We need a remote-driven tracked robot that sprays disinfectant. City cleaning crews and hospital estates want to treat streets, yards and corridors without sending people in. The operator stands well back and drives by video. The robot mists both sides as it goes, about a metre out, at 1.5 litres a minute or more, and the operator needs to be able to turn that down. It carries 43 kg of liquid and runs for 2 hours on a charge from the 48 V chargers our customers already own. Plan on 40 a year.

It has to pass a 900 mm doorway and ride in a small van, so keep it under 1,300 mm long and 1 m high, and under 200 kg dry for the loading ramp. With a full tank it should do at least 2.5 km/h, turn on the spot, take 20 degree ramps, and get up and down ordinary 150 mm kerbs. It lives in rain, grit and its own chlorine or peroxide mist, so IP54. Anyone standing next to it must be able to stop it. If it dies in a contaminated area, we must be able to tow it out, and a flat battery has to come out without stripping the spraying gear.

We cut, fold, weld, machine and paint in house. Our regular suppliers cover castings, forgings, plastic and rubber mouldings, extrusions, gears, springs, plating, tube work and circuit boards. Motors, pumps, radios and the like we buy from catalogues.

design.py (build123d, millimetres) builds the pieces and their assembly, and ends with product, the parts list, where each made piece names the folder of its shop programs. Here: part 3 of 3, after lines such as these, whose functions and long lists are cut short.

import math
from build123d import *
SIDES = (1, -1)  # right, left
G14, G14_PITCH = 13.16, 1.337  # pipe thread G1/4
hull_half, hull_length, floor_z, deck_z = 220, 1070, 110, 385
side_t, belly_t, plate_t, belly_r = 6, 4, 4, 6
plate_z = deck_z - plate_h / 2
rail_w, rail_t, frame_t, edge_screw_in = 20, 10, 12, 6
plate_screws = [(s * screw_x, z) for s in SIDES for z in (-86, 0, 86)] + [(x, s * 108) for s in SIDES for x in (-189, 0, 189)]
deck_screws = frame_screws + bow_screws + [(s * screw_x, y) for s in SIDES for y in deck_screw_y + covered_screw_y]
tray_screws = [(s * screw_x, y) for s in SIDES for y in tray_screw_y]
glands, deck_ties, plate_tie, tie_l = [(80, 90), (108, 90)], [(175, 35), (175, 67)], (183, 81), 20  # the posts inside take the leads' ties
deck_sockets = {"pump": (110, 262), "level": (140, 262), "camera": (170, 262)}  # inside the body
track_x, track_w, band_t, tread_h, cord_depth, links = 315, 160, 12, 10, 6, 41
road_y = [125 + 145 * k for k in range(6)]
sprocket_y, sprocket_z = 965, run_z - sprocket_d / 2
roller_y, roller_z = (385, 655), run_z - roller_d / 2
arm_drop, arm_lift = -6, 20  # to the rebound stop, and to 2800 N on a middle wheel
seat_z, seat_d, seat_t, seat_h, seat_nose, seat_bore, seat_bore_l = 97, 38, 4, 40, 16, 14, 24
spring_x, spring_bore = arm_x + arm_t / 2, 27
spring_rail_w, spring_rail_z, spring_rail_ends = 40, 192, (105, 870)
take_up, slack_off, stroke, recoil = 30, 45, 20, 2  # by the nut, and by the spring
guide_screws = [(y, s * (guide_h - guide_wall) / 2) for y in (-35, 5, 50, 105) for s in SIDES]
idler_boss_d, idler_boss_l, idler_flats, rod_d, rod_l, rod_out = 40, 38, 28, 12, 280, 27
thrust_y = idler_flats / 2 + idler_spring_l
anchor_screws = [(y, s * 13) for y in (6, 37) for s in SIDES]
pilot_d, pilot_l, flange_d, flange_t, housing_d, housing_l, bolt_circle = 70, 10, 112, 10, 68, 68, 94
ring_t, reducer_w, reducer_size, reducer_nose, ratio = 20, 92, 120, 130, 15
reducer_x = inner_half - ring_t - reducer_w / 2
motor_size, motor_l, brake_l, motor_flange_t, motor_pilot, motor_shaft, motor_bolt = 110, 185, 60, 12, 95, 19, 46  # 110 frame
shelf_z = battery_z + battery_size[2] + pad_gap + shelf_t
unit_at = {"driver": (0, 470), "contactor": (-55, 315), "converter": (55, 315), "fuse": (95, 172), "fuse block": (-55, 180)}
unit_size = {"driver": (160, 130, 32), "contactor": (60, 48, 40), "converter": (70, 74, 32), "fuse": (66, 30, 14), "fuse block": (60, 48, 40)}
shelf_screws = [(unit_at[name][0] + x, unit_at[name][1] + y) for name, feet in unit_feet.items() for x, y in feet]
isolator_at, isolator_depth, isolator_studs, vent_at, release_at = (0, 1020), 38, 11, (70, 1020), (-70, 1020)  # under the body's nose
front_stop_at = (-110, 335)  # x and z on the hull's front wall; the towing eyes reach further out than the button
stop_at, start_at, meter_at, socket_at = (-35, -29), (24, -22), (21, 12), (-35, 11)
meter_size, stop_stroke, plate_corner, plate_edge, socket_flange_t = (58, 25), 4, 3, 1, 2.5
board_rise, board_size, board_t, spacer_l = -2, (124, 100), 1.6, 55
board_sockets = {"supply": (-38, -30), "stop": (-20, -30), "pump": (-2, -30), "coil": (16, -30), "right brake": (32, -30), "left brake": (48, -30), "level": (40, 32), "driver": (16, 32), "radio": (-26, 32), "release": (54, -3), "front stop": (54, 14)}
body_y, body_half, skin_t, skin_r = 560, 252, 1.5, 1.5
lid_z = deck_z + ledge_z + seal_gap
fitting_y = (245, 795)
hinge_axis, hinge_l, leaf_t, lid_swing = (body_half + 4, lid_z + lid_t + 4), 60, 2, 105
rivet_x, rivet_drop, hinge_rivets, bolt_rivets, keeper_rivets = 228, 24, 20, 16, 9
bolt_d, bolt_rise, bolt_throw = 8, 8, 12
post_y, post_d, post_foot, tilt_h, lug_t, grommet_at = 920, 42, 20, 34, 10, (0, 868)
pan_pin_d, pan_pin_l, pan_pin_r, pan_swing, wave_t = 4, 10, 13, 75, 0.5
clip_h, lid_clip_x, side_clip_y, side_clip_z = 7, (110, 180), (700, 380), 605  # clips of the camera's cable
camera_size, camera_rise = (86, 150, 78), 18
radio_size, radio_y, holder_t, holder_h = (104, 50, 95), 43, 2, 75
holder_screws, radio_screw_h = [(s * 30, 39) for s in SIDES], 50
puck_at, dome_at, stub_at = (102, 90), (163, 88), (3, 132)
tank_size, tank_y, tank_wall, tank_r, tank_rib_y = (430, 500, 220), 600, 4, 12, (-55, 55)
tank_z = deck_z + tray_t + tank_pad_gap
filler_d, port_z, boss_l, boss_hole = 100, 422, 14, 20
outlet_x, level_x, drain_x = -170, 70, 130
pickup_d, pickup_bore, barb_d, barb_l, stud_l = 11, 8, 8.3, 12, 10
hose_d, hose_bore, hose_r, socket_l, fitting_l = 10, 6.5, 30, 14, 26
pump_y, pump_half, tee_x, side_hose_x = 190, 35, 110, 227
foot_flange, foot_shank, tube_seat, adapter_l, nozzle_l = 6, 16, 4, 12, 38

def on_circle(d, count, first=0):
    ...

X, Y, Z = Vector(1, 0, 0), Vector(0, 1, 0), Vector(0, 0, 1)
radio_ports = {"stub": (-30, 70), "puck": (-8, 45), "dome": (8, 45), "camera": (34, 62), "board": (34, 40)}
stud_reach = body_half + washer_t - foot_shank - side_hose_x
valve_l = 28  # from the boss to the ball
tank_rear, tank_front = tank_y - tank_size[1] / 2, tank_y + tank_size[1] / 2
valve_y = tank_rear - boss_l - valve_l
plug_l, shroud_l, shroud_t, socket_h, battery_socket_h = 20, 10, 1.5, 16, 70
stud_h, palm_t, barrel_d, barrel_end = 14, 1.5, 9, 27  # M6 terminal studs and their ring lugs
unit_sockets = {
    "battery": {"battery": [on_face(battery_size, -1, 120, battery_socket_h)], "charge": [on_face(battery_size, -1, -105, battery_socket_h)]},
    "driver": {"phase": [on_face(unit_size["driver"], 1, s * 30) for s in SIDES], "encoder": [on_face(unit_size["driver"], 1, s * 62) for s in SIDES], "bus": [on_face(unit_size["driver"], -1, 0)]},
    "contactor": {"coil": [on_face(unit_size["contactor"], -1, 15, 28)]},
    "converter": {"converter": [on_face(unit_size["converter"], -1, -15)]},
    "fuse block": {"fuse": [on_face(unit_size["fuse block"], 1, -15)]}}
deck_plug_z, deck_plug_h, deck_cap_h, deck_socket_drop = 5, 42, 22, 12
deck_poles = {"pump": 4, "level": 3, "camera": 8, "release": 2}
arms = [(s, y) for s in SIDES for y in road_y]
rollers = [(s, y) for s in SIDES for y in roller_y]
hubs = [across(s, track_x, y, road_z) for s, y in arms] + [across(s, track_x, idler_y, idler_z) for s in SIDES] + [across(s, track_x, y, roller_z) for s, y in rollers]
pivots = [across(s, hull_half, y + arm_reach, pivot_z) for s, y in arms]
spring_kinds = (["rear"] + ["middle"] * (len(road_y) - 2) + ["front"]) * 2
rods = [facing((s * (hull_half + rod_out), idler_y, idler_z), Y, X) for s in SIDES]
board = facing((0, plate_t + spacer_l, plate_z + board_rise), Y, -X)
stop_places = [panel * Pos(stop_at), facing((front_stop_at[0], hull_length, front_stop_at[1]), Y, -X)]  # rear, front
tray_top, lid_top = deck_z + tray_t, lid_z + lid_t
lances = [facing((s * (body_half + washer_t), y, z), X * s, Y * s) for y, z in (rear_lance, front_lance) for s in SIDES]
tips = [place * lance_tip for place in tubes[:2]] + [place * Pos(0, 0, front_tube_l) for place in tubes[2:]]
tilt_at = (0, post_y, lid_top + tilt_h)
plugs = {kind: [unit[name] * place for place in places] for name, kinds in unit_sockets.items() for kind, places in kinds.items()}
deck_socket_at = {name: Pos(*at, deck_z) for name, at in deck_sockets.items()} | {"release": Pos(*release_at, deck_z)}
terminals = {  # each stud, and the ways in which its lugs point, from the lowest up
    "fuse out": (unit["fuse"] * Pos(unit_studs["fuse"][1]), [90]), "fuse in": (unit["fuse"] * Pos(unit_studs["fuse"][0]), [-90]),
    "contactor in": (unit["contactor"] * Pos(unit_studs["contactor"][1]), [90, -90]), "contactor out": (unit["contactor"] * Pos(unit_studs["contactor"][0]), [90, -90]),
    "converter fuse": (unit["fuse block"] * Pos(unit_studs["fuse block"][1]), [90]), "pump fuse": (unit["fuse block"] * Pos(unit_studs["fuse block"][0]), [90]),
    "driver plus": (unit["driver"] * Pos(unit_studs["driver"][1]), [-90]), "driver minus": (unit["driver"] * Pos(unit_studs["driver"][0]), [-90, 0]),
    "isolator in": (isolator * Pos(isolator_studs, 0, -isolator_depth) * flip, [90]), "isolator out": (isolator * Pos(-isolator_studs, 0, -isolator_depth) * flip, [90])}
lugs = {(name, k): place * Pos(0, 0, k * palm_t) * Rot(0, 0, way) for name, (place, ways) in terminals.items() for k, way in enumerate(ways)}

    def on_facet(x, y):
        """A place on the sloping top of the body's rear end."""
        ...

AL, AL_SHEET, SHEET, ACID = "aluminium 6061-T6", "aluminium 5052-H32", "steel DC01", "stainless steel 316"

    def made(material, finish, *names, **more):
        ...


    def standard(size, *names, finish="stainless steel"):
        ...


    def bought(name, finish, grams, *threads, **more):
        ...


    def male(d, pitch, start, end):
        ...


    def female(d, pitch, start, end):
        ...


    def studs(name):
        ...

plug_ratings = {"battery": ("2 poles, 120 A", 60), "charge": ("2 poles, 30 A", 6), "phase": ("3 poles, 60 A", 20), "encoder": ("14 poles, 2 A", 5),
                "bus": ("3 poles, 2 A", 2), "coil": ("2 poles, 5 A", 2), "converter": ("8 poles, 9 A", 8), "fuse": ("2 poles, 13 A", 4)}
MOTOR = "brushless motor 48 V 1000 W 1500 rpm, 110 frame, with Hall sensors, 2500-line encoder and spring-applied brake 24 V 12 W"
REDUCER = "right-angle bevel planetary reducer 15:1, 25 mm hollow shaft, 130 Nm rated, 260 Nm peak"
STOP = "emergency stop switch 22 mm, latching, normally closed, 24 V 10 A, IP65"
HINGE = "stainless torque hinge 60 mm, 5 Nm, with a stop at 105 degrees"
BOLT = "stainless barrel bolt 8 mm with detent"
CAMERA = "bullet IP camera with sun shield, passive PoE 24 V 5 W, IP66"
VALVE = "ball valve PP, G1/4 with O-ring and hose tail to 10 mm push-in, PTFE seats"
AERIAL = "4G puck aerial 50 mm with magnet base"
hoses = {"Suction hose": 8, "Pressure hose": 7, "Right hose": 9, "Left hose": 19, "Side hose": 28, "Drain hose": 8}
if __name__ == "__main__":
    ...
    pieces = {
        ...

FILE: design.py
        **made(ACID, "stainless steel", "Lance foot", threads=[male(16, 1.5, (0, 0, -3), (0, 0, -foot_shank)), female(10, 1, (0, 0, -foot_shank), (0, 0, 10 - foot_shank))]),
        **made("FR4", "green plastic", "Control board"),
        # Every screw in a tapped hole or plain nut is set with medium thread-locker, which also seals those that pass into the hull
        **standard("ISO7380 M6x16", "Deck screw", "Shelf screw", "Tray screw"),
        **standard("ISO7380 M6x12", "Plate screw"),
        **standard("ISO7380 M8x20", "Carrier screw", "Shaft screw"),
        **standard("ISO7380 M8x12", "Pan screw"),
        **standard("ISO7380 M5x10", "Radio screw"),
        **standard("ISO7380 M5x8", "Side screw", "Strap screw"),
        **standard("ISO7380 M3x10", "Spacer screw", "Tie screw"),
        **standard("ISO7380 M3x8", "Board screw"),
        **standard("ISO7380 M3x6", "Socket screw"),
        **standard("ISO4762 M12x90", "Pivot screw"),
        **standard("ISO4017 M12x280", "Tension rod"),
        **standard("ISO4032 M12", "Pivot nut"),
        **standard("ISO7040 M12", "Tension nut"),
        **standard("ISO4035 M12", "Jam nut"),
        **standard("ISO7089 M12", "Pivot washer", "Tension washer"),
        **standard("ISO2338 4x12", "Dowel"),
        **standard("ORING 30x2", "Pivot seal", finish="black rubber"),
        **standard("ISO4762 M8x50", "Housing screw", "Hub screw"),
        **standard("ISO7380 M8x45", "Rebound screw"),
        **standard("ISO4762 M8x25", "Motor screw"),
        **standard("ISO4762 M6x35", "Rim screw"),
        **standard("ISO4762 M6x20", "Anchor screw", "Tilt screw"),
        **standard("ISO4762 M6x16", "Guide screw"),
        **standard("ISO4762 M4x10", "Unit screw"),
        **standard("DIN137 M8", "Pan washer"),
        **standard("DIN137 M6", "Tilt washer"),
        **standard("ISO4035 M16x1.5", "Bulkhead nut"),
        **standard("ISO7089 M16", "Lance washer"),
        **standard("ISO7040 M5", "Pump nut"),
        **standard("STUD M5x20", "Pump stud"),
        **standard("CLINCH M4", "Shelf nut"),
        **standard("CLINCH M5", "Holder nut", "Side nut", "Strap nut"),
        **standard("RIVET 4x4", "Lid rivet"),
        **standard("RIVET 4x3.5", "Side rivet"),
        **standard("BEARING 6004", "Wheel bearing inner ring", "Wheel bearing outer ring", finish="steel"),  # sealed, 2RS
        **standard("BEARING 6205", "Drive bearing inner ring", "Drive bearing outer ring", finish="steel"),  # 6205-2RS C3: sealed, and with the larger clearance, as both rings are pressed
        "Gland": {"bought": "GLAND M16", "finish": "black plastic"},
        "Arm bush": bought("flanged bush 20 x 23 x 16.5, PTFE-lined bronze, maintenance-free", "bronze", 17, material="phosphor bronze"),
        "Pivot cap": bought("large washer ISO 7093 13 x 37 x 3", "stainless steel", 22, material="stainless steel 304"),
        "Pan pin": bought("slotted spring pin ISO 8752 4 x 10", "stainless steel", 0.6, material="stainless spring steel 301"),
        "Cable clip": bought("self-adhesive cable clip for 5 mm", "black plastic", 1, material="PA6"),
        "Bump buffer": bought("polyurethane buffer 22 x 50, 92 Shore A, on a 26 base with M6 stud", "black rubber", 35, male(6, 1, (0, 0, 0), (0, 0, rail_t)), material="rubber PU"),
        "Track": bought("rubber track 160 x 60 x 41, steel cord, with drive lugs", "#2a2b30 rubber", 11000, material="rubber NR"),
        "Shaft seal": bought("radial shaft seal 32 x 52 x 7 with dust lip", "black rubber", 18, material="rubber NBR"),
        "Key": bought("parallel key DIN 6885 A 8 x 7 x 32", "steel", 13, material="steel C45"),
        "Motor": bought(MOTOR, "black paint", 5000),
        "Motor rotor": bought(MOTOR, "steel", 2000),
        "Reducer": bought(REDUCER, "aluminium", 2800, *[female(8, 1.25, (x, y, reducer_w / 2), (x, y, reducer_w / 2 - 18)) for x, y in on_circle(bolt_circle, 4, 45)],
                          *[female(8, 1.25, (-reducer_nose, s * motor_bolt, t * motor_bolt), (14 - reducer_nose, s * motor_bolt, t * motor_bolt)) for s in SIDES for t in SIDES]),
        "Reducer output": bought(REDUCER, "steel", 1100),
        "Reducer input": bought(REDUCER, "steel", 350),
        "Battery": bought("lithium battery pack 48 V 40 Ah with BMS protection, thermistor and fused charging port, 100 A", "#2d5fa8 plastic", 17500),
        "Motor driver": bought("dual brushless motor driver 48 V 2 x 50 A, RS-485, Hall and encoder inputs", "black anodised aluminium", 1200, *studs("driver")),
        "Contactor": bought("DC contactor 48 V 100 A with precharge resistor, coil 24 V 6 W", "grey plastic", 400, *studs("contactor")),
        "Converter": bought("DC-DC converter 48 V to 24 V 5 A, with enable input", "aluminium", 300),
        "Fuse": bought("MIDI fuse 58 V 70 A in a holder with M6 studs", "red plastic", 70, *studs("fuse")),
        "Fuse block": bought("fuse block, two separate ways with M6 feed studs, with blade fuses 58 V 5 A", "black plastic", 90, *studs("fuse block")),
        "Terminal nut": bought("serrated flange nut DIN 6923 M6", "stainless steel", 3, female(6, 1, (0, 0, 0), (0, 0, 6)), material="stainless steel 304"),
        "Cable lug": bought("crimp ring lug M6 with insulating sleeve", "tin", 5, material="copper"),
        **{f"{kind.capitalize()} plug": bought(f"keyed latching plug, {rating}", "grey plastic", grams, material="PA6") for kind, (rating, grams) in plug_ratings.items()},
        **{f"{name.capitalize()} socket": bought(f"keyed round panel socket, {poles} poles, M16 x 1.5 with O-ring, IP67", "nickel", 15, male(16, 1.5, (0, 0, 0), (0, 0, -8)), male(14, 1, (0, 0, 15), (0, 0, 3))) for name, poles in deck_poles.items()},
        **{f"{name.capitalize()} plug": bought(f"keyed round cable plug, {deck_poles[name]} poles, IP67", "black plastic", 15, female(14, 1, (0, 0, deck_plug_z), (0, 0, 15))) for name in deck_sockets},
        "Release cap": bought("screw cap for a round panel socket, IP67", "black plastic", 4, female(14, 1, (0, 0, deck_plug_z), (0, 0, 15))),
        "Isolator": bought("battery isolator 48 V 100 A, 22 mm panel mount with gasket, IP65", "black plastic", 120, male(22, 1.5, (0, 0, 0), (0, 0, 14)),
                           *[male(6, 1, (s * isolator_studs, 0, -isolator_depth), (s * isolator_studs, 0, -isolator_depth - stud_h)) for s in SIDES]),
        "Vent": bought("membrane vent plug M16 x 1.5 with O-ring, IP68", "black plastic", 4, male(16, 1.5, (0, 0, 0), (0, 0, -8)), material="PA6"),
        "Stop switch": bought(STOP, "black plastic", 30, male(22, 1.5, (0, 0, 0), (0, 0, -16))),
        "Stop button": bought(STOP, "#d8283c plastic", 10),
        "Start button": bought("latching push switch 16 mm, stainless, 48 V 2 A, IP65", "stainless steel", 18, male(16, 1, (0, 0, 0), (0, 0, -16))),
        "Charge socket": bought("charging socket 16 mm with square flange, 2 poles, 60 V 10 A, with gasket and rubber cap", "black plastic", 20),
        "Charge meter": bought("snap-in battery meter 48 V 0.3 W with front gasket, IP65", "#241a1e plastic", 25, material="ABS"),
        "Panel nut M22": bought("panel nut M22 x 1.5", "black plastic", 3, female(22, 1.5, (0, 0, 0), (0, 0, 5))),
        "Panel nut M16": bought("panel nut M16 x 1", "stainless steel", 3, female(16, 1, (0, 0, 0), (0, 0, 3))),
        "Board spacer": bought("hexagon spacer M3 x 55, female both ends", "brass", 9, female(3, 0.5, (0, 0, 0), (0, 0, 10)), female(3, 0.5, (0, 0, spacer_l), (0, 0, spacer_l - 10))),
        "Tie post": bought("hexagon spacer M3 x 20, tapped through", "brass", 3, female(3, 0.5, (0, 0, 0), (0, 0, tie_l))),
        "Radio": bought("radio control, video and GNSS terminal 24 V 12 W, with a 24 V PoE supply port, IP65", "#23242b plastic", 450, *[female(5, 0.8, (s * radio_size[0] / 2, 0, radio_screw_h - holder_t), (s * (radio_size[0] / 2 - 10), 0, radio_screw_h - holder_t)) for s in SIDES]),
        "Satellite aerial": bought("GNSS aerial 44 x 48 with magnet base", "#23262e plastic", 60),
        "Network aerial": bought(AERIAL, "black plastic", 45),
        "Network aerial dome": bought(AERIAL, "white plastic", 15),
        "Stub aerial": bought("stub aerial 2.4 GHz with magnet base", "black plastic", 12),
        "Hinge": bought(HINGE, "stainless steel", 60, material="stainless steel 304"),
        "Hinge leaf": bought(HINGE, "stainless steel", 35, material="stainless steel 304"),
        "Bolt case": bought(BOLT, "stainless steel", 60, material="stainless steel 304"),
        "Bolt": bought(BOLT, "stainless steel", 25, material="stainless steel 304"),
        "Camera": bought(CAMERA, "white paint", 620, material="aluminium A380"),
        "Camera window": bought(CAMERA, "black glass", 20),
        "Grommet": bought("rubber grommet for a 12 mm hole", "black rubber", 1, material="rubber EPDM"),
        "Filler neck": bought("weld-in filler neck HDPE DN100", "white plastic", 55, male(filler_d + 10, 5, (0, 0, 22), (0, 0, 5)), material="HDPE"),
        "Filler cap": bought("vented screw cap HDPE DN100 with liner", "black plastic", 70, female(filler_d + 10, 5, (0, 0, 7), (0, 0, 22)), material="HDPE"),
        "Valve": bought(VALVE, "grey plastic", 25, male(G14, G14_PITCH, (0, valve_l, 0), (0, valve_l + 10, 0)), material="PP"),
        "Valve ball": bought(VALVE, "blue plastic", 5, material="PP"),
        "Level switch": bought("optical level switch G1/4 with O-ring, 5 V 0.1 W", "black plastic", 15, male(G14, G14_PITCH, (0, 0, 0), (0, 0, -12)), material="PPSU"),
        "Drain union": bought("push-in union PP, G1/4 with O-ring and hose tail to 10 mm", "grey plastic", 8, male(G14, G14_PITCH, (0, 0, 0), (0, 0, -10)), material="PP"),
        "Pickup": bought("pick-up hose EPDM 11 x 8 with a stainless weight in its end", "black rubber", 15, material="rubber EPDM", flexible=True, tube=pickup_d),
        "Strainer": bought("line strainer PP 80 mesh, 10 mm push-in to G1/4 with O-ring", "grey plastic", 55, male(G14, G14_PITCH, (0, 0, 0), (10, 0, 0)), material="PP"),
        "Pump": bought("brushless diaphragm pump 48 V 80 W with soft start and 24 V enable input with PWM speed control, 2 l/min at 6 bar, with 8 bar pressure switch, EPDM valves and rubber feet", "black plastic", 1000, female(G14, G14_PITCH, (-pump_half, 0, port_z - tray_top), (12 - pump_half, 0, port_z - tray_top)), material="PP"),
        "Tee": bought("push-in tee PP 10 mm", "grey plastic", 12, material="PP"),
        "Lance tee": bought("swivel push-in branch tee 316, M10 x 1 with O-ring to 10 mm", "stainless steel", 55, male(10, 1, (0, 0, stud_reach), (0, 0, stud_reach + 7)), material=ACID),
        "Lance elbow": bought("swivel push-in elbow 316, M10 x 1 with O-ring to 10 mm", "stainless steel", 40, male(10, 1, (0, 0, stud_reach), (0, 0, stud_reach + 7)), material=ACID),
        "Drain coupling": bought("bulkhead quick coupling 316 with shut-off valve, M16 x 1.5, 10 mm push-in", "stainless steel", 110, male(16, 1.5, (0, 0, 0), (0, 0, -14)), material=ACID),
        "Nozzle": bought("hollow-cone mist nozzle 316, G1/4 with gasket, 0.5 l/min at 6 bar, with check valve", "stainless steel", 30, female(G14, G14_PITCH, (0, 0, 0), (0, 0, 13)), material=ACID),
        **{name: bought("polyether polyurethane hose 10 x 6.5, 12 bar", "#3f7fd0 plastic", grams, material="TPU", flexible=True, tube=hose_d) for name, grams in hoses.items()},
    }


    def each(name, *numbers):
        return [f"{name}-{k}" for k in numbers]

    def first(name, count, start=1):
        return each(name, *range(start, start + count))

    def nth(name, k, count):
        """The k-th set of count copies."""
        return first(name, count, count * (k - 1) + 1)

    def put(names, way=None, travel=60, **more):
        return {"put": [names] if isinstance(names, str) else names, **({"from": list(way), "travel": travel} if way else {}), **more}

    def hinge(name, on, at, axis, **more):
        return {"name": name, "type": "hinge", "on": on, "moves": name, "at": list(at), "axis": list(axis), **more}

    def slide(name, on, at, axis, ends, **more):
        return {**hinge(name, on, at, axis, range=ends, **more), "type": "slide"}

    SIDE = {1: "right", -1: "left"}
    bodies, joints, joins, stops, couples, springs, drives, order = {"hull": ["Belly-1"]}, [], [], [], [], [], [], []

    # The hull is MIG welded, the rear frame and the bars under the deck from inside only; then it is drilled, tapped and coated.
    order += [put("Belly-1")] + [put(f"Side plate-{k}", X * s) for k, s in enumerate(SIDES, 1)]
    order += [put(first("Axle beam", 2), Z, 300), put(first("Floor bar", 2), Z, 300), put("Rear frame-1", -Y), put(first("Deck rail", 2), Z), put(["Front bar-1", "Rear bar-1"], Z)]
    order += [put(f"Spring rail-{k}", X * s) for k, s in enumerate(SIDES, 1)]
    for k in (1, 2):
        joins += [[f"Side plate-{k}", other, "weld"] for other in ("Belly-1", "Rear frame-1", f"Axle beam-{k}", f"Deck rail-{k}", f"Spring rail-{k}")]
        joins += [[f"Axle beam-{k}", bar, "weld"] for bar in first("Floor bar", 2)] + [[f"Deck rail-{k}", "Front bar-1", "weld"], [f"Deck rail-{k}", "Rear frame-1", "weld"]]
    order += [put(first("Dowel", 2), Z, 20), put(first("Dowel", 2, 3), -Y, 20)]
    joins += [[dowel, seat, "press"] for dowel, seat in zip(first("Dowel", 4), first("Deck rail", 2) + ["Rear frame-1"] * 2)]
    joins += [["Rear frame-1", "Belly-1", "weld"], ["Front bar-1", "Belly-1", "weld"], ["Rear bar-1", "Rear frame-1", "weld"]]

    def inside(s):
        """The way to the inner face of a side plate: down through the open deck, then outward."""
        return [list(X * -s * 40), list(Z * 200)]

    for k, (s, y) in enumerate(rollers, 1):
        order += [put(f"Carrier axle-{k}", X * s), put(f"Carrier cap-{k}", path=inside(s)), put(f"Carrier screw-{k}", path=inside(s))]

    # Swing arms: boss, seat and axle are TIG welded to the plate. The buffer alone ends the bump.
    bends = []
    for k, ((s, y), kind) in enumerate(zip(arms, spring_kinds), 1):
        number, out = road_y.index(y) + 1, X * s
        arm, plate, boss, seat, axle, buffer = f"{SIDE[s]} arm {number}", f"Arm plate-{k}", f"Arm boss-{k}", f"Spring seat-{k}", f"Wheel axle-{k}", f"Bump buffer-{k}"
        bushes, seals, spring = nth("Arm bush", k, 2), nth("Pivot seal", k, 2), f"{kind.capitalize()} spring-{spring_kinds[:k].count(kind)}"
        bodies[arm] = [plate, boss, seat, axle, *bushes, *seals]
        joints.append(hinge(arm, "hull", pivots[k - 1].position, -X, range=[arm_drop, arm_lift]))
        joins += [[a, plate, "weld"] for a in (boss, seat, axle)] + [[bush, boss, "press"] for bush in bushes]
        stops.append({"joint": arm, "at": arm_drop, "between": [plate, f"Rebound stop-{k}"]})
        bends.append([buffer, seat])
        springs.append({"copy": spring, "from": ["hull", [s * spring_x, y, spring_rail_z]], "to": [arm, [s * spring_x, y, seat_z]]})
        order += [put(buffer, -Z, 20), put(spring, -Z, 100),
                  {"group": arm, "steps": [put(plate), put(boss, -out), put(axle, out), put(seat, Z), put(bushes[0], -out), put(bushes[1], out), put(seals[0], -out), put(seals[1], out), put(f"Pivot sleeve-{k}", -out)]},
                  put(f"@{arm}", -Z, 100), put(f"Pivot cap-{k}", out), put(f"Pivot screw-{k}", out, 100), put(f"Pivot washer-{k}", -out, 25), put(f"Pivot nut-{k}", -out, 25),
                  put(f"Rebound stop-{k}", out), put(f"Rebound screw-{k}", out)]

    # Track drives
    for k, s in enumerate(SIDES, 1):
        side, out = SIDE[s], X * s
        sprocket, motor, shaft, star, housing = f"{side} sprocket", f"{side} motor", f"Drive shaft-{k}", f"Sprocket star-{k}", f"Bearing housing-{k}"
        inner, outer, keys, caps, screws, rim = (nth(name, k, 2) for name in ("Drive bearing inner ring", "Drive bearing outer ring", "Key", "Shaft cap", "Shaft screw", "Sprocket rim"))
        reducer, rim_screws = [f"Reducer-{k}", f"Reducer output-{k}", f"Reducer input-{k}"], nth("Rim screw", k, 6)
        bodies[sprocket] = [shaft, star, f"Shaft sleeve-{k}", reducer[1], *inner, *keys, *caps, *screws, *rim, *rim_screws]
        bodies[motor] = [f"Motor rotor-{k}", reducer[2]]
        joints += [hinge(sprocket, "hull", (s * track_x, sprocket_y, sprocket_z), -X), hinge(motor, "hull", (s * reducer_x, sprocket_y - reducer_nose, sprocket_z), Y)]
        couples.append({"follows": motor, "drive": sprocket, "ratio": s * ratio, "between": [reducer[2], reducer[1]], "unit": True})
        drives.append({"joint": sprocket, "by": [f"Motor-{k}", f"Motor rotor-{k}"], "rated": 85, "peak": 170, "speed": 600, "brake": True})
        joins += [[a, housing, "press"] for a in (*outer, f"Shaft seal-{k}")] + [[a, shaft, "press"] for a in inner]
        order += [
            {"group": f"{side} gearmotor", "steps": [put(reducer), put([f"Motor-{k}", f"Motor rotor-{k}"], -Y), put(nth("Motor screw", k, 4), -Y, 260), put(f"Reducer ring-{k}", out)]},
            put(f"@{side} gearmotor", path=[list(out * -30), list(Z * 260)]),
            {"group": f"{side} shaft unit", "steps": [put(housing), put([inner[1], outer[1]], out), put(shaft, out, 240), put([inner[0], outer[0]], -out, 140), put(f"Shaft seal-{k}", out, 80),
                                                      put(f"Shaft sleeve-{k}", -out, 130), put(keys, Y, 40)]},
            put(f"@{side} shaft unit", out, 150), put(nth("Housing screw", k, 4), out, 100), put(caps[0], -out, 20), put(screws[0], -out, 30),
            {"group": f"{side} sprocket wheel", "steps": [put(star), put(rim[0], out), put(rim_screws[:3], out), put(rim[1], -out), put(rim_screws[3:], -out)]},
            put(f"@{side} sprocket wheel", out, 120), put(caps[1], out), put(screws[1], out, 80)]

    def wheel(k, name, copy, on, s, **more):
        """The k-th twin wheel: its joint, its bearings and cap, and the copies that stay with its axle."""
        inner, outer, out = nth("Wheel bearing inner ring", k, 2), nth("Wheel bearing outer ring", k, 2), X * s
        bodies[name] = [copy, *outer]
        bodies[on] += [*inner, f"Hub cap-{k}", f"Hub screw-{k}"]
        joints.append(hinge(name, on, hubs[k - 1].position, -X))
        joins.extend([a, copy, "press"] for a in outer)
        couples.append({"follows": name, "drive": f"{SIDE[s]} sprocket", "between": [f"Sprocket star-{SIDES.index(s) + 1}", copy], "belt": f"Track-{SIDES.index(s) + 1}"})
        order.extend([{"group": name, "steps": [put(copy), put([inner[0], outer[0]], -out), put([inner[1], outer[1]], out)]},
                      put(f"@{name}", out, 130, **more), put(f"Hub cap-{k}", out), put(f"Hub screw-{k}", out, 70)])

    for k, (s, y) in enumerate(arms, 1):
        number = road_y.index(y) + 1
        wheel(k, f"{SIDE[s]} wheel {number}", f"Road wheel-{k}", f"{SIDE[s]} arm {number}", s)

    # Tensioners: the nut moves rod, spring and idler together, and is set until the gap at the recoil tube is 2. The spring follows the slack that the arms free.
    for k, s in enumerate(SIDES, 1):
        adjuster, slider, screw, out = f"{SIDE[s]} tensioner", f"{SIDE[s]} idler slide", f"{SIDE[s]} tension nut", X * s
        axle, foot, guide, rod, tube_, plate, jam, anchor, tension_nut, washer, spring = (f"{name}-{k}" for name in (
            "Idler axle", "Idler foot", "Tensioner guide", "Tension rod", "Recoil tube", "Thrust plate", "Jam nut", "Anchor", "Tension nut", "Tension washer", "Idler spring"))
        bodies[adjuster], bodies[slider], bodies[screw], turn, at = [rod, plate, jam, tube_], [axle, foot], [tension_nut], 1.75 / 360, rods[k - 1].position
        joints += [hinge(screw, "hull", at, Y, range=[-slack_off / turn, take_up / turn]), slide(adjuster, "hull", at, Y, [-take_up, slack_off]), slide(slider, adjuster, at, Y, [-stroke, recoil])]
        couples.append({"follows": adjuster, "drive": screw, "ratio": -turn, "between": [rod, tension_nut]})
        joins += [[axle, foot, "weld"], [tube_, rod, "glue"]]
        stops += [{"joint": adjuster, "at": -take_up, "between": [foot, guide]}, {"joint": adjuster, "at": slack_off, "between": [jam, anchor]},
                  {"joint": slider, "at": -stroke, "between": [axle, rod]}, {"joint": slider, "at": recoil, "between": [axle, tube_]}]
        springs.append({"copy": spring, "from": [slider, list(at + Y * idler_flats / 2)], "to": [adjuster, list(at + Y * thrust_y)]})
        order += [{"group": adjuster, "steps": [put(foot), put(axle, out), put(guide, out, 160), put(f"Wear plate-{k}", -out), put(rod, -Y, 290), put(tube_, Y, 240), put(spring, Y, 240), put(plate, Y, 150), put(jam, Y, 140),
                                                {"group": f"{SIDE[s]} anchor", "steps": [put(anchor), put(washer, out), put(tension_nut, out)]}, put(f"@{SIDE[s]} anchor", Y, 90)]},
                  put(f"@{adjuster}", out), put(nth("Guide screw", k, len(guide_screws)), path=inside(s)), put(nth("Anchor screw", k, len(anchor_screws)), path=inside(s))]
    for k, (s, y) in enumerate(rollers, 1):
        wheel(len(arms) + 2 + k, f"{SIDE[s]} roller {roller_y.index(y) + 1}", f"Carrier roller-{k}", "hull", s)
    # The tracks are endless, and go on before the idlers: round the bare idler axle they have 160 of slack, to lift their lugs over the other wheels.
    # With the tensioner slacked off, the loop's rear end is then drawn back, and the idler goes in under the lugs.
    order += [put(track, in_place="wound") for track in first("Track", 2)]
    for k, s in enumerate(SIDES, 1):
        wheel(len(arms) + k, f"{SIDE[s]} idler", f"Idler-{k}", f"{SIDE[s]} idler slide", s, aside={f"Track-{k}": [0, -32, 22]})

    # Battery, shelf, switch panel and deck
    units = {"driver": "Motor driver-1", "contactor": "Contactor-1", "converter": "Converter-1", "fuse": "Fuse-1", "fuse block": "Fuse block-1", "battery": "Battery-1"}
    bodies["stop button"], bodies["front stop button"] = ["Stop button-1"], ["Stop button-2"]
    joints += [slide(name, "hull", place.position, way, [0, stop_stroke]) for name, place, way in zip(("stop button", "front stop button"), stop_places, (Y, -Y))]
    joins += [[a, "Shelf-1", "press"] for a in first("Shelf nut", len(shelf_screws))] + [[a, "Shelf-1", "glue"] for a in first("Battery pad", 2)]
    joins += [["Charge meter-1", "Rear plate-1", "snap"], ["Rear gasket-1", "Rear plate-1", "glue"], ["Deck gasket-1", "Deck-1", "glue"]] + [[a, "Deck-1", "press"] for a in first("Holder nut", 2)]
    plugged = [(f"{kind.capitalize()} plug-{k}", units[name], place.z_axis.direction) for name, kinds in unit_sockets.items() for kind in kinds for k, place in enumerate(plugs[kind], 1)]
    joins += [[copy, on, "snap"] for copy, on, _ in plugged]

    def wired(names, way):
        """Lugs and nuts on these terminals."""
        steps = [put(f"Cable lug-{k}", way, 20) for k, (name, _) in enumerate(lugs, 1) if name in names]
        return steps + [put([f"Terminal nut-{k}" for k, name in enumerate(terminals, 1) if name in names], way, 20)]

    # The battery slides in and out through the rear hatch, and the fuses are changed there, with deck and body in place.
    order += [
        put("Battery tray-1", Z, 280),
        {"group": "shelf", "steps": [put("Shelf-1"), put(first("Shelf nut", len(shelf_screws)), -Z, 10), put(first("Battery pad", 2), -Z, 20), put([units[name] for name in unit_at], Z), put(first("Unit screw", len(shelf_screws)), Z),
                                     *wired([name for name in terminals if "isolator" not in name], Z)]},
        put("@shelf", Z, 280), put(first("Shelf screw", 4), Z, 280), put("Battery-1", -Y, 600), put("Battery stop-1", -Y, 170), put(first("Shelf screw", 2, 5), Z, 280),
        *[put(copy, way, 14) for copy, _, way in plugged],
        {"group": "switch panel", "steps": [
            put("Rear plate-1"), put("Rear gasket-1", Y), put(["Stop switch-1", "Stop button-1"], -Y), put("Panel nut M22-1", Y), put("Start button-1", -Y), put("Panel nut M16-1", Y), put("Charge socket-1", -Y), put(first("Socket screw", 4), -Y, 20),
            put("Charge meter-1", -Y), put(first("Board spacer", 6) + ["Tie post-3"], Y), put(first("Spacer screw", 6) + ["Tie screw-3"], -Y, 20), put("Control board-1", Y), put(first("Board screw", 6), Y, 20)]},
        put("@switch panel", -Y, 120), put(first("Plate screw", len(plate_screws)), -Y, 30),
        put(["Stop switch-2", "Stop button-2"], Y), put("Panel nut M22-3", path=[[0, -40, 0], [0, 0, 200]]),
        {"group": "deck", "steps": [put("Deck-1"), put("Deck gasket-1", -Z), put(first("Holder nut", 2), -Z, 10), put(first("Gland", 2), Z, 20), put([f"{name.capitalize()} socket-1" for name in deck_poles], Z, 20), put("Release cap-1", Z, 20),
                                    put(first("Tie post", 2), -Z), put(first("Tie screw", 2), Z, 20), put("Vent-1", Z, 20), put("Isolator-1", -Z), put("Panel nut M22-2", Z, 50), *wired(["isolator in", "isolator out"], -Z)]},
        put("@deck", Z, 80), put(first("Deck screw", len(deck_screws)), Z, 30),
        put("Radio holder-1", Z), put(first("Radio screw", 2), Z, 20), put("Radio-1", Z, 100), put("Radio screw-3", X, 20), put("Radio screw-4", -X, 20)]

    # Tray, tank and pump; the tank's bosses and neck are spin welded.
    bodies["valve"] = ["Valve ball-1"]
    joints.append(hinge("valve", "hull", (outlet_x, valve_y, port_z), -Z, range=[0, 90], holds_by=["Valve ball-1", "Valve-1"]))
    stops += [{"joint": "valve", "at": end, "between": ["Valve ball-1", "Valve-1"]} for end in (0, 90)]
    joins += [[a, "Body tray-1", "press"] for a in first("Side nut", 8) + first("Strap nut", 4) + first("Pump stud", 4)] + [[a, "Body tray-1", "glue"] for a in first("Tank pad", 2)]
    joins += [[a, "Tank-1", "weld"] for a in first("Tank boss", 3) + ["Filler neck-1"]] + [["Pickup-1", "Valve-1", "press"], ["Pickup-2", "Drain union-1", "press"]]
    order += [
        {"group": "tray", "steps": [put("Body tray-1"), put(first("Side nut", 4), -X, 10), put(first("Side nut", 4, 5), X, 10), put(first("Strap nut", 4), -Z, 10), put(first("Pump stud", 4), -Z, 30)]},
        put("@tray", Z), put(first("Tank pad", 2), Z),
        {"group": "tank", "steps": [put("Tank-1"), put(first("Tank boss", 2), -Y), put("Tank boss-3", Y), put("Filler neck-1", Z), put("Filler cap-1", Z),
                                    put(["Valve-1", "Valve ball-1"], -Y), put("Level switch-1", -Y), put("Drain union-1", Y), *[put(a, in_place="threaded") for a in first("Pickup", 2)]]},
        put("@tank", Z), put(first("Tank strap", 2), Z, 240), put(first("Strap screw", 4), Z, 240),
        {"group": "pump", "steps": [put("Pump-1"), put("Strainer-1", -X)]}, put("@pump", Z), put(first("Pump nut", 4), Z, 90)]

    # Body shell and lid: the shell's corners are TIG welded and ground flush, the hinge rail is stitch welded, the doublers and the lid's stiffeners spot welded.
    bodies.update({"lid": ["Lid-1", "Grommet-1", *first("Cable clip", 2), *first("Lid stiffener", 3), *first("Hinge leaf", 2), *first("Bolt case", 2), *first("Lid rivet", 8)],
                   "rear bolt": ["Bolt-1"], "front bolt": ["Bolt-2"], "camera pan": ["Camera post-1", "Pan pin-1", "Pan washer-1", "Pan screw-1", "Tilt washer-1", "Tilt screw-1"], "camera tilt": ["Camera-1", "Camera window-1"]})
    # The open lid leans on the hinges' stops, past its centre; their friction brakes it on the way. The camera is set with its two screws eased.
    joints += [
        hinge("lid", "hull", (hinge_axis[0], body_y, hinge_axis[1]), Y, range=[0, lid_swing], holds_by=["Hinge leaf-1", "Hinge-1"], after={"rear bolt": bolt_throw, "front bolt": bolt_throw}),
        *[slide(name, "lid", (-rivet_x, y, lid_top + bolt_rise), X, [0, bolt_throw], holds_by=[f"Bolt-{k}", f"Bolt case-{k}"]) for k, (name, y) in enumerate(zip(("rear bolt", "front bolt"), fitting_y), 1)],
        hinge("camera pan", "lid", tilt_at, Z, range=[-pan_swing, pan_swing], holds_by=["Pan washer-1", "Lid-1"]),
        hinge("camera tilt", "camera pan", tilt_at, X, range=[-30, 58], holds_by=["Tilt washer-1", "Camera-1"])]
    stops += [{"joint": "camera pan", "at": s * pan_swing, "between": ["Pan pin-1", "Lid-1"]} for s in SIDES]
    stops += [{"joint": "lid", "at": 0, "between": ["Lid-1", "Lid seal-1"]}, {"joint": "lid", "at": lid_swing, "between": ["Hinge leaf-1", "Hinge-1"]}]
    joins += [[side, end, "weld"] for side in ("Right side-1", "Left side-1") for end in first("Body end", 2)] + [[a, "Lid-1", "weld"] for a in first("Lid stiffener", 3)]
    joins += [[f"Side nut-{9 + k}", f"Cross rail-{2 - k % 4 // 2}", "press"] for k in range(8)] + [["Lid seal-1", side, "glue"] for side in ("Right side-1", "Left side-1")]
    joins += [["Hinge rail-1", "Right side-1", "weld"], ["Grommet-1", "Lid-1", "snap"], ["Pan pin-1", "Camera post-1", "press"], ["Network aerial dome-1", "Network aerial-1", "glue"]]  # the dome comes bonded to its base
    joins += [[a, side, "weld"] for a, side in zip(first("Lance doubler", 4), ["Right side-1", "Left side-1"] * 2)]
    joins += [[a, f"Keeper-{k}", "stake"] for k in (1, 2) for a in nth("Side rivet", k + 2, 2)]  # two rivets, upset over each keeper
    joins += [[clip, on, "glue"] for clip, on in zip(first("Cable clip", 4), ["Lid-1"] * 2 + ["Right side-1"] * 2)]
    joins += [[a, "Body end-1", "magnet"] for a in ("Satellite aerial-1", "Network aerial-1", "Stub aerial-1")]
    facet_up = on_facet(0, 0).z_axis.direction
    order += [
        {"group": "rear rail", "steps": [put("Cross rail-1"), put(each("Side nut", 11, 12), -X, 10), put(each("Side nut", 15, 16), X, 10)]},
        {"group": "front rail", "steps": [put("Cross rail-2"), put(each("Side nut", 9, 10), -X, 10), put(each("Side nut", 13, 14), X, 10)]},
        {"group": "left side", "steps": [put("Left side-1"), put(each("Lance doubler", 2, 4), X)]},
        {"group": "shell", "steps": [put("Right side-1"), put("Hinge rail-1", -X), put(each("Lance doubler", 1, 3), -X), put(first("Body end", 2), -X), put("@left side", -X),
                                     put("@rear rail", -Z, 280), put("@front rail", path=[[0, 0, -22], [0, -130, 0], [0, 0, -280]]),
                                     put(first("Side screw", 4, 9), X, 20), put(first("Side screw", 4, 13), -X, 20)]},
        put("@shell", Z, 280), put(first("Side screw", 4), X, 20), put(first("Side screw", 4, 5), -X, 20)]

    # Lances: foot, tube and adapter are TIG welded.
    for k, (place, tip, lance) in enumerate(zip(lances, tips, first("Rear lance", 2) + first("Front lance", 2)), 1):
        out, along = place.z_axis.direction, tip.z_axis.direction
        joins += [[lance, f"Lance foot-{k}", "weld"], [lance, f"Nozzle adapter-{k}", "weld"]]
        order += [{"group": f"lance {k}", "steps": [put(lance), put(f"Lance foot-{k}", -out), put(f"Nozzle adapter-{k}", along), put(f"Nozzle-{k}", along), put(f"Lance washer-{k}", -out)]},
                  put(f"@lance {k}", out), put(f"Bulkhead nut-{k}", -out, 25), put((first("Lance tee", 2) + first("Lance elbow", 2))[k - 1], -out, 25)]
    lines = {"Suction hose-1": ("Valve-1", "Strainer-1"), "Pressure hose-1": ("Pump-1", "Tee-1"), "Right hose-1": ("Tee-1", "Lance tee-1"), "Left hose-1": ("Tee-1", "Lance tee-2"),
             "Side hose-1": ("Lance tee-1", "Lance elbow-1"), "Side hose-2": ("Lance tee-2", "Lance elbow-2"), "Drain hose-1": ("Drain union-1", "Drain coupling-1")}
    # The hoses are bent by hand and pushed into their fittings, whose collets hold and whose O-rings seal them
    joins += [[name, end, "press"] for name, ends in lines.items() for end in ends]
    order += [put("Drain coupling-1", X), put("Bulkhead nut-5", path=[[-70, 0, 0], [0, -40, 0], [0, 0, 260]]), put("Pressure hose-1", in_place="threaded"), put("Tee-1", Z, 30)]
    order += [put(name, in_place="threaded") for name in lines if name != "Pressure hose-1"]
    order += [
        put(first("Tray screw", len(tray_screws)), Z, 290), put([f"{name.capitalize()} plug-1" for name in deck_sockets], Z, 30), put(first("Cable clip", 2, 3), -X, 15), put("Lid seal-1", Z),
        {"group": "post", "steps": [put("Camera post-1"), put("Pan pin-1", -Z, 20)]},
        {"group": "lid", "steps": [put("Lid-1"), put(first("Lid stiffener", 3), -Z), put(["Bolt case-1", "Bolt-1"], Z), put(["Bolt case-2", "Bolt-2"], Z), put(["Hinge-1", "Hinge leaf-1"], X), put(["Hinge-2", "Hinge leaf-2"], X),
                                   put(first("Lid rivet", 8), Z, 20), put("Grommet-1", Z, 20), put(first("Cable clip", 2), -Z, 20), put("@post", Z), put("Pan washer-1", -Z, 20), put("Pan screw-1", -Z, 20),
                                   put(["Camera-1", "Camera window-1"], X), put("Tilt washer-1", X, 20), put("Tilt screw-1", X, 30)]},
        put("@lid", Z), put(first("Side rivet", 4), X, 20), put(first("Keeper", 2), -X), put(first("Side rivet", 4, 5), -X, 20),
        put("Satellite aerial-1", facet_up), put(["Network aerial-1", "Network aerial dome-1"], facet_up), put("Stub aerial-1", facet_up)]

    def cable(d, colour, *points, on=()):
        """A cable along a line of corners, each rounded to five diameters where its legs allow; on: the bodies of its first points."""
        corners, carriers = [Vector(*p) for p in points], list(on) + ["hull"] * len(points)
        ways = [(b - a).normalized() for a, b in zip(corners, corners[1:])]
        through = [[carriers[0], list(corners[0]), list(ways[0])]]
        for k, (a, b) in enumerate(zip(ways, ways[1:]), 1):
            room = 0.48 * min((corners[k] - corners[k - 1]).length * (2 if k == 1 else 1), (corners[k + 1] - corners[k]).length * (2 if k == len(ways) - 1 else 1))
            back = min(room, max(10, 5 * d * math.tan(math.radians(a.get_angle(b)) / 2)))
            through += [[carriers[k], list(corners[k] - a * back), list(a)], [carriers[k], list(corners[k] + b * back), list(b)]]
        return {"d": d, "finish": f"{colour} rubber", "through": through + [["hull", list(corners[-1]), list(ways[-1])]]}

    def header(name, reach=35):
        """From a socket on the control board straight out into the hull."""
        return [(board * Pos(*board_sockets[name], z)).position for z in (board_t, reach)]

    def way_out(kind, reach, x=0, k=0):
        """From the back of a unit's plug straight out."""
        return [(plugs[kind][k] * Pos(x, 0, plug_l + z)).position for z in (0, reach)]

    def lug(name, reach, k=0):
        """From a ring lug's barrel straight out."""
        return [(lugs[name, k] * Pos(barrel_end + x, 0, barrel_d / 2)).position for x in (0, reach)]

    def under(name, z, x=0):
        """Up into a socket in the deck."""
        at = deck_socket_at[name].position
        return [(at.X + x, at.Y, z), (at.X + x, at.Y, deck_z - deck_socket_drop)]

    def over(name, z):
        """From a plug on the deck straight up."""
        return [(*deck_sockets[name], deck_z + deck_plug_h), (*deck_sockets[name], z)]

    def port(name, reach):
        return [(radio_ports[name][0], radio_y + radio_size[1] / 2 + 6 + y, deck_z + holder_t + radio_ports[name][1]) for y in (reach, 0)]

    def behind(at, depth):
        return [(at[0], y, plate_z + at[1]) for y in (depth, plate_t + spacer_l - 7)]

    def gland(at, low, high):
        return [(*at, low), (*at, high)]

    low, high = (shelf_z + unit_size[name][2] + barrel_d / 2 for name in ("fuse", "contactor"))
    middle, socket_z, lead_y, lead_z = (low + high) / 2, shelf_z + socket_h, sprocket_y - reducer_nose - motor_l + 10, sprocket_z + motor_size / 2 + 11
    camera_z, clip_x = lid_top + tilt_h + camera_rise + camera_size[2] / 2, body_half - skin_t - clip_h

    # Supply rails
    #   48 V, 51 A rated and 99 A peak: battery - 70 A fuse - isolator - contactor - motor driver, back to the battery in 10 mm2; the driver feeds each motor 24 A, 48 A peak.
    #   48 V, 1.3 A: from behind the isolator in 10 mm2 to a 5 A fuse, then to the converter and the charge meter; the start button enables the converter.
    #   48 V, 2 A and 4 A at the start: from behind the contactor in 10 mm2 to a second 5 A fuse, then to the pump. The socket charges the battery at 10 A.
    #   24 V, 2 A of 5: converter - control board; from there the radio terminal (0.7 A), which feeds the camera and takes the three aerials.
    #   24 V behind the two stop buttons, which the control board joins in series: contactor coil (0.25 A), both brakes (0.5 A each) and the pump's enable input, whose pulse width sets the flow, each on a MOSFET of the control board.
    #   24 V from outside, at the release socket under the nose: opens both brakes through diodes, and nothing else, so that a dead robot is towed by its eyes.
    #   5 V, 0.5 A: made on the control board for its controller, the RS-485 link to the driver and the level switch.
    #   Hall sensors and encoders are fed and read by the motor driver; each motor's leads reach only the sockets on its own side.
    # The leads in the hull are tied to shelf and motors, and their spare length for opening rear plate and deck to the tie posts. Pump, level switch and camera
    # unplug above the tray, so that the body lifts off whole after its six screws. Ties, spare lengths and the studs' rubber boots are left out
    cables = [
        cable(7, "red", *way_out("battery", 55, -10), (110, 80, low), *lug("fuse in", 20)[::-1]),
        cable(7, "red", *lug("fuse out", 25), (125, 290, low), (125, 420, low), (125, 570, high), *lug("isolator in", 130)[::-1]),
        cable(7, "red", *lug("isolator out", 130), (-108, 600, high), (-108, 400, high), *lug("contactor in", 22)[::-1]),
        cable(7, "red", lug("contactor out", 0)[0], lug("driver plus", 0)[0]),
        cable(7, "black", *way_out("battery", 70, 10), (130, 65, high), (130, 150, high), *lug("driver minus", 130)[::-1]),
        *[cable(7, "red", *lug(feed, 20, 1), *lug(fuse, 20)[::-1]) for feed, fuse in (("contactor in", "converter fuse"), ("contactor out", "pump fuse"))],
        cable(3, "red", *way_out("fuse", 20, 3), (-40, 244, socket_z - 8), (10, 240, socket_z - 8), *way_out("converter", 14, -12)[::-1]),
        cable(3, "red", *way_out("fuse", 13, -3), (-20, 232, middle + 4), (85, 232, middle + 4), *under("pump", middle + 6, -3)),
        cable(3, "black", *lug("driver minus", 20, 1), (102, 360, high - 8), (102, 250, middle - 3), (70, 240, socket_z), *way_out("converter", 14, 12)[::-1]),
        cable(3, "black", *lug("driver minus", 45, 1), (112, 300, middle + 6), *under("pump", middle + 6, 3)),
        *[cable(9, "orange", *way_out("phase", 40, k=k), (s * (reducer_x - 12), 622, lead_z), (s * (reducer_x - 12), lead_y, lead_z)) for k, s in enumerate(SIDES)],
        *[cable(5, "grey", *way_out("encoder", 25, k=k), (s * (reducer_x + 3), 608, lead_z), (s * (reducer_x + 3), lead_y, lead_z)) for k, s in enumerate(SIDES)],
        cable(4, "black", *header("right brake", 40), (-20, 108, 210), (175, 108, 210), (175, 200, lead_z), (175, 590, lead_z), (reducer_x + 16, 630, lead_z), (reducer_x + 16, lead_y, lead_z)),
        cable(4, "black", *header("left brake", 40), (-175, 99, 220), (-175, 200, lead_z), (-175, 590, lead_z), (-reducer_x - 16, 630, lead_z), (-reducer_x - 16, lead_y, lead_z)),
        cable(5, "black", *header("supply"), (38, 105, socket_z), *way_out("converter", 60, -2)[::-1]),
        cable(4, "black", *header("coil"), (-12, 110, middle - 4), (-12, 225, middle - 4), *way_out("coil", 16)[::-1]),
        cable(4, "grey", *header("driver"), (0, 110, socket_z), *way_out("bus", 100)[::-1]),
        cable(4, "grey", *header("release", 45), (-190, 104, 265), (-190, 200, middle), (-190, 900, middle), *under("release", middle)),
        cable(4, "yellow", *header("stop", 40), (20, 99, 190), (-35, 51, 190), (-35, 51, 222), (-35, 38, plate_z + stop_at[1])),
        cable(4, "yellow", *header("front stop", 45), (-199, 104, 282), (-199, 200, middle), (-199, 930, middle), (front_stop_at[0], 1012, front_stop_at[1]), (front_stop_at[0], hull_length - 38, front_stop_at[1])),
        cable(3, "black", *behind(start_at, 32), (76, 52, 243), (76, 110, 290), (30, 135, socket_z), *way_out("converter", 50, -7)[::-1]),
        cable(3, "black", *behind(meter_at, 22), (70, 52, 277), (70, 100, 305), (45, 135, socket_z + 6), *way_out("converter", 50, 5)[::-1]),
        cable(6, "black", *behind(socket_at, 24), (-105, 52, 276), *way_out("charge", 45)[::-1]),
        cable(3, "grey", *header("pump"), (8, 105, middle), (20, 215, middle), (95, 215, middle), *under("pump", middle)),
        cable(4, "grey", *header("level"), (-30, 100, middle + 2), (20, 125, middle + 2), (140, 200, middle), *under("level", middle)),
        cable(5, "black", *header("radio", 55), (glands[0][0], 125, middle), *gland(glands[0], middle, 432), *port("board", 20)),
        cable(5, "white", *under("camera", middle)[::-1], (170, 140, middle), *gland(glands[1], middle, 449), *port("camera", 18)),
        cable(5, "black", *over("pump", 455), (60, 262, 455), (55, 262, tray_top + 44), (31, 262, tray_top + 44)),
        cable(4, "grey", *over("level", 455), (level_x + 20, 285, 455), (level_x, 290, port_z), (level_x, tank_rear - boss_l - 18, port_z)),
        cable(5, "white", (-14, post_y - 58, camera_z), (-14, post_y - 90, camera_z), (-42, post_y - 92, camera_z - 28), (*grommet_at, lid_top + 18), (*grommet_at, lid_z - 26),
              (45, grommet_at[1], lid_z - 26), (80, grommet_at[1], lid_z - clip_h), (212, grommet_at[1], lid_z - clip_h), (228, grommet_at[1], 565), (clip_x, 800, 565), (clip_x, 750, side_clip_z), (clip_x, 340, side_clip_z),
              *over("camera", 560)[::-1], on=["camera tilt"] * 3 + ["lid"] * 5),
        cable(3, "black", (on_facet(*puck_at) * Pos(0, -23, 3)).position, (on_facet(*puck_at) * Pos(3, -50, 3)).position, (128, 46, 565), (140, 70, 470), (132, 108, 392), (60, 108, 392), (0, 98, 415), *port("puck", 18)),
        cable(3, "black", *[(on_facet(*stub_at) * Pos(at)).position for at in ((0, 0, 20), (0, 0, 38), (-45, -8, 6), (-10, -30, 2), (14, -14, 2), (-20, -10, 6), (-48, -20, 4))], (on_facet(-45, 44) * Pos(0, 0, 4)).position,
              (-66, 45, 560), (-76, 52, 524), (-62, 88, 460), *port("stub", 14)),
        cable(3, "black", (on_facet(*dome_at) * Pos(0, -25, 3)).position, (on_facet(*dome_at) * Pos(10, -48, 3)).position, (194, 46, 562), (196, 92, 455), (165, 110, 395), (60, 112, 397), (18, 100, 415), *port("dome", 18)),
    ]

    tank_outlet, nozzle_mouths = [outlet_x, tank_rear - 2, port_z], [list((tip * Pos(0, 0, adapter_l - tube_seat + nozzle_l - 6)).position) for tip in tips]
    product = {
        "name": "Tracked disinfection spraying robot",
        "yearly": 40,
        "pieces": pieces,
        "bodies": bodies,
        "joins": joins,
        "joints": joints,
        "stops": stops,
        "couples": couples,
        "springs": springs,
        "bends": bends,
        "drives": drives,
        "rolls": {"along": [0, 1, 0], "wheels": []},
        "tools": [{"on": "Tank-1", "at": [0, tank_y, tank_z + tank_size[2] / 2], "payload_kg": 43}],
        "cables": cables,
        "order": order,
        "show": [
            {"move": {"roll": 1000, "right sprocket": 666, "left sprocket": 666}, "seconds": 2.5, "steady": True},
            {"move": {"camera pan": 60, "camera tilt": -15}, "seconds": 0.8},
            {"move": {"rear bolt": bolt_throw, "front bolt": bolt_throw}, "seconds": 0.4},
            {"move": {"lid": lid_swing}, "seconds": 1.2},
            {"move": {"valve": 90}, "seconds": 0.5}],
        "spec": {
            "size": [790, 1135, 790],
            "grams": 160000,  # too low: the pieces add up to about 183000
            "volts": 48, "watts": 2150, "ip": 54, "run_hours": 2,  # watts with both motors at their rating; the hours at a mean of 700 W
            "loads": [{"joint": "right sprocket", "newton_metres": 170}, {"on": "Idler-1", "newtons": 2600, "way": [0, 1, 0]}, {"on": "Road wheel-3", "newtons": 1075, "way": [0, 0, 1]}],
            "flows": [{"of": "water", "bar": 6, "in": tank_outlet, "out": mouth, "open": {"valve": 0}, "shut": {"valve": 90}, "bore": 3} for mouth in nozzle_mouths]},
    }
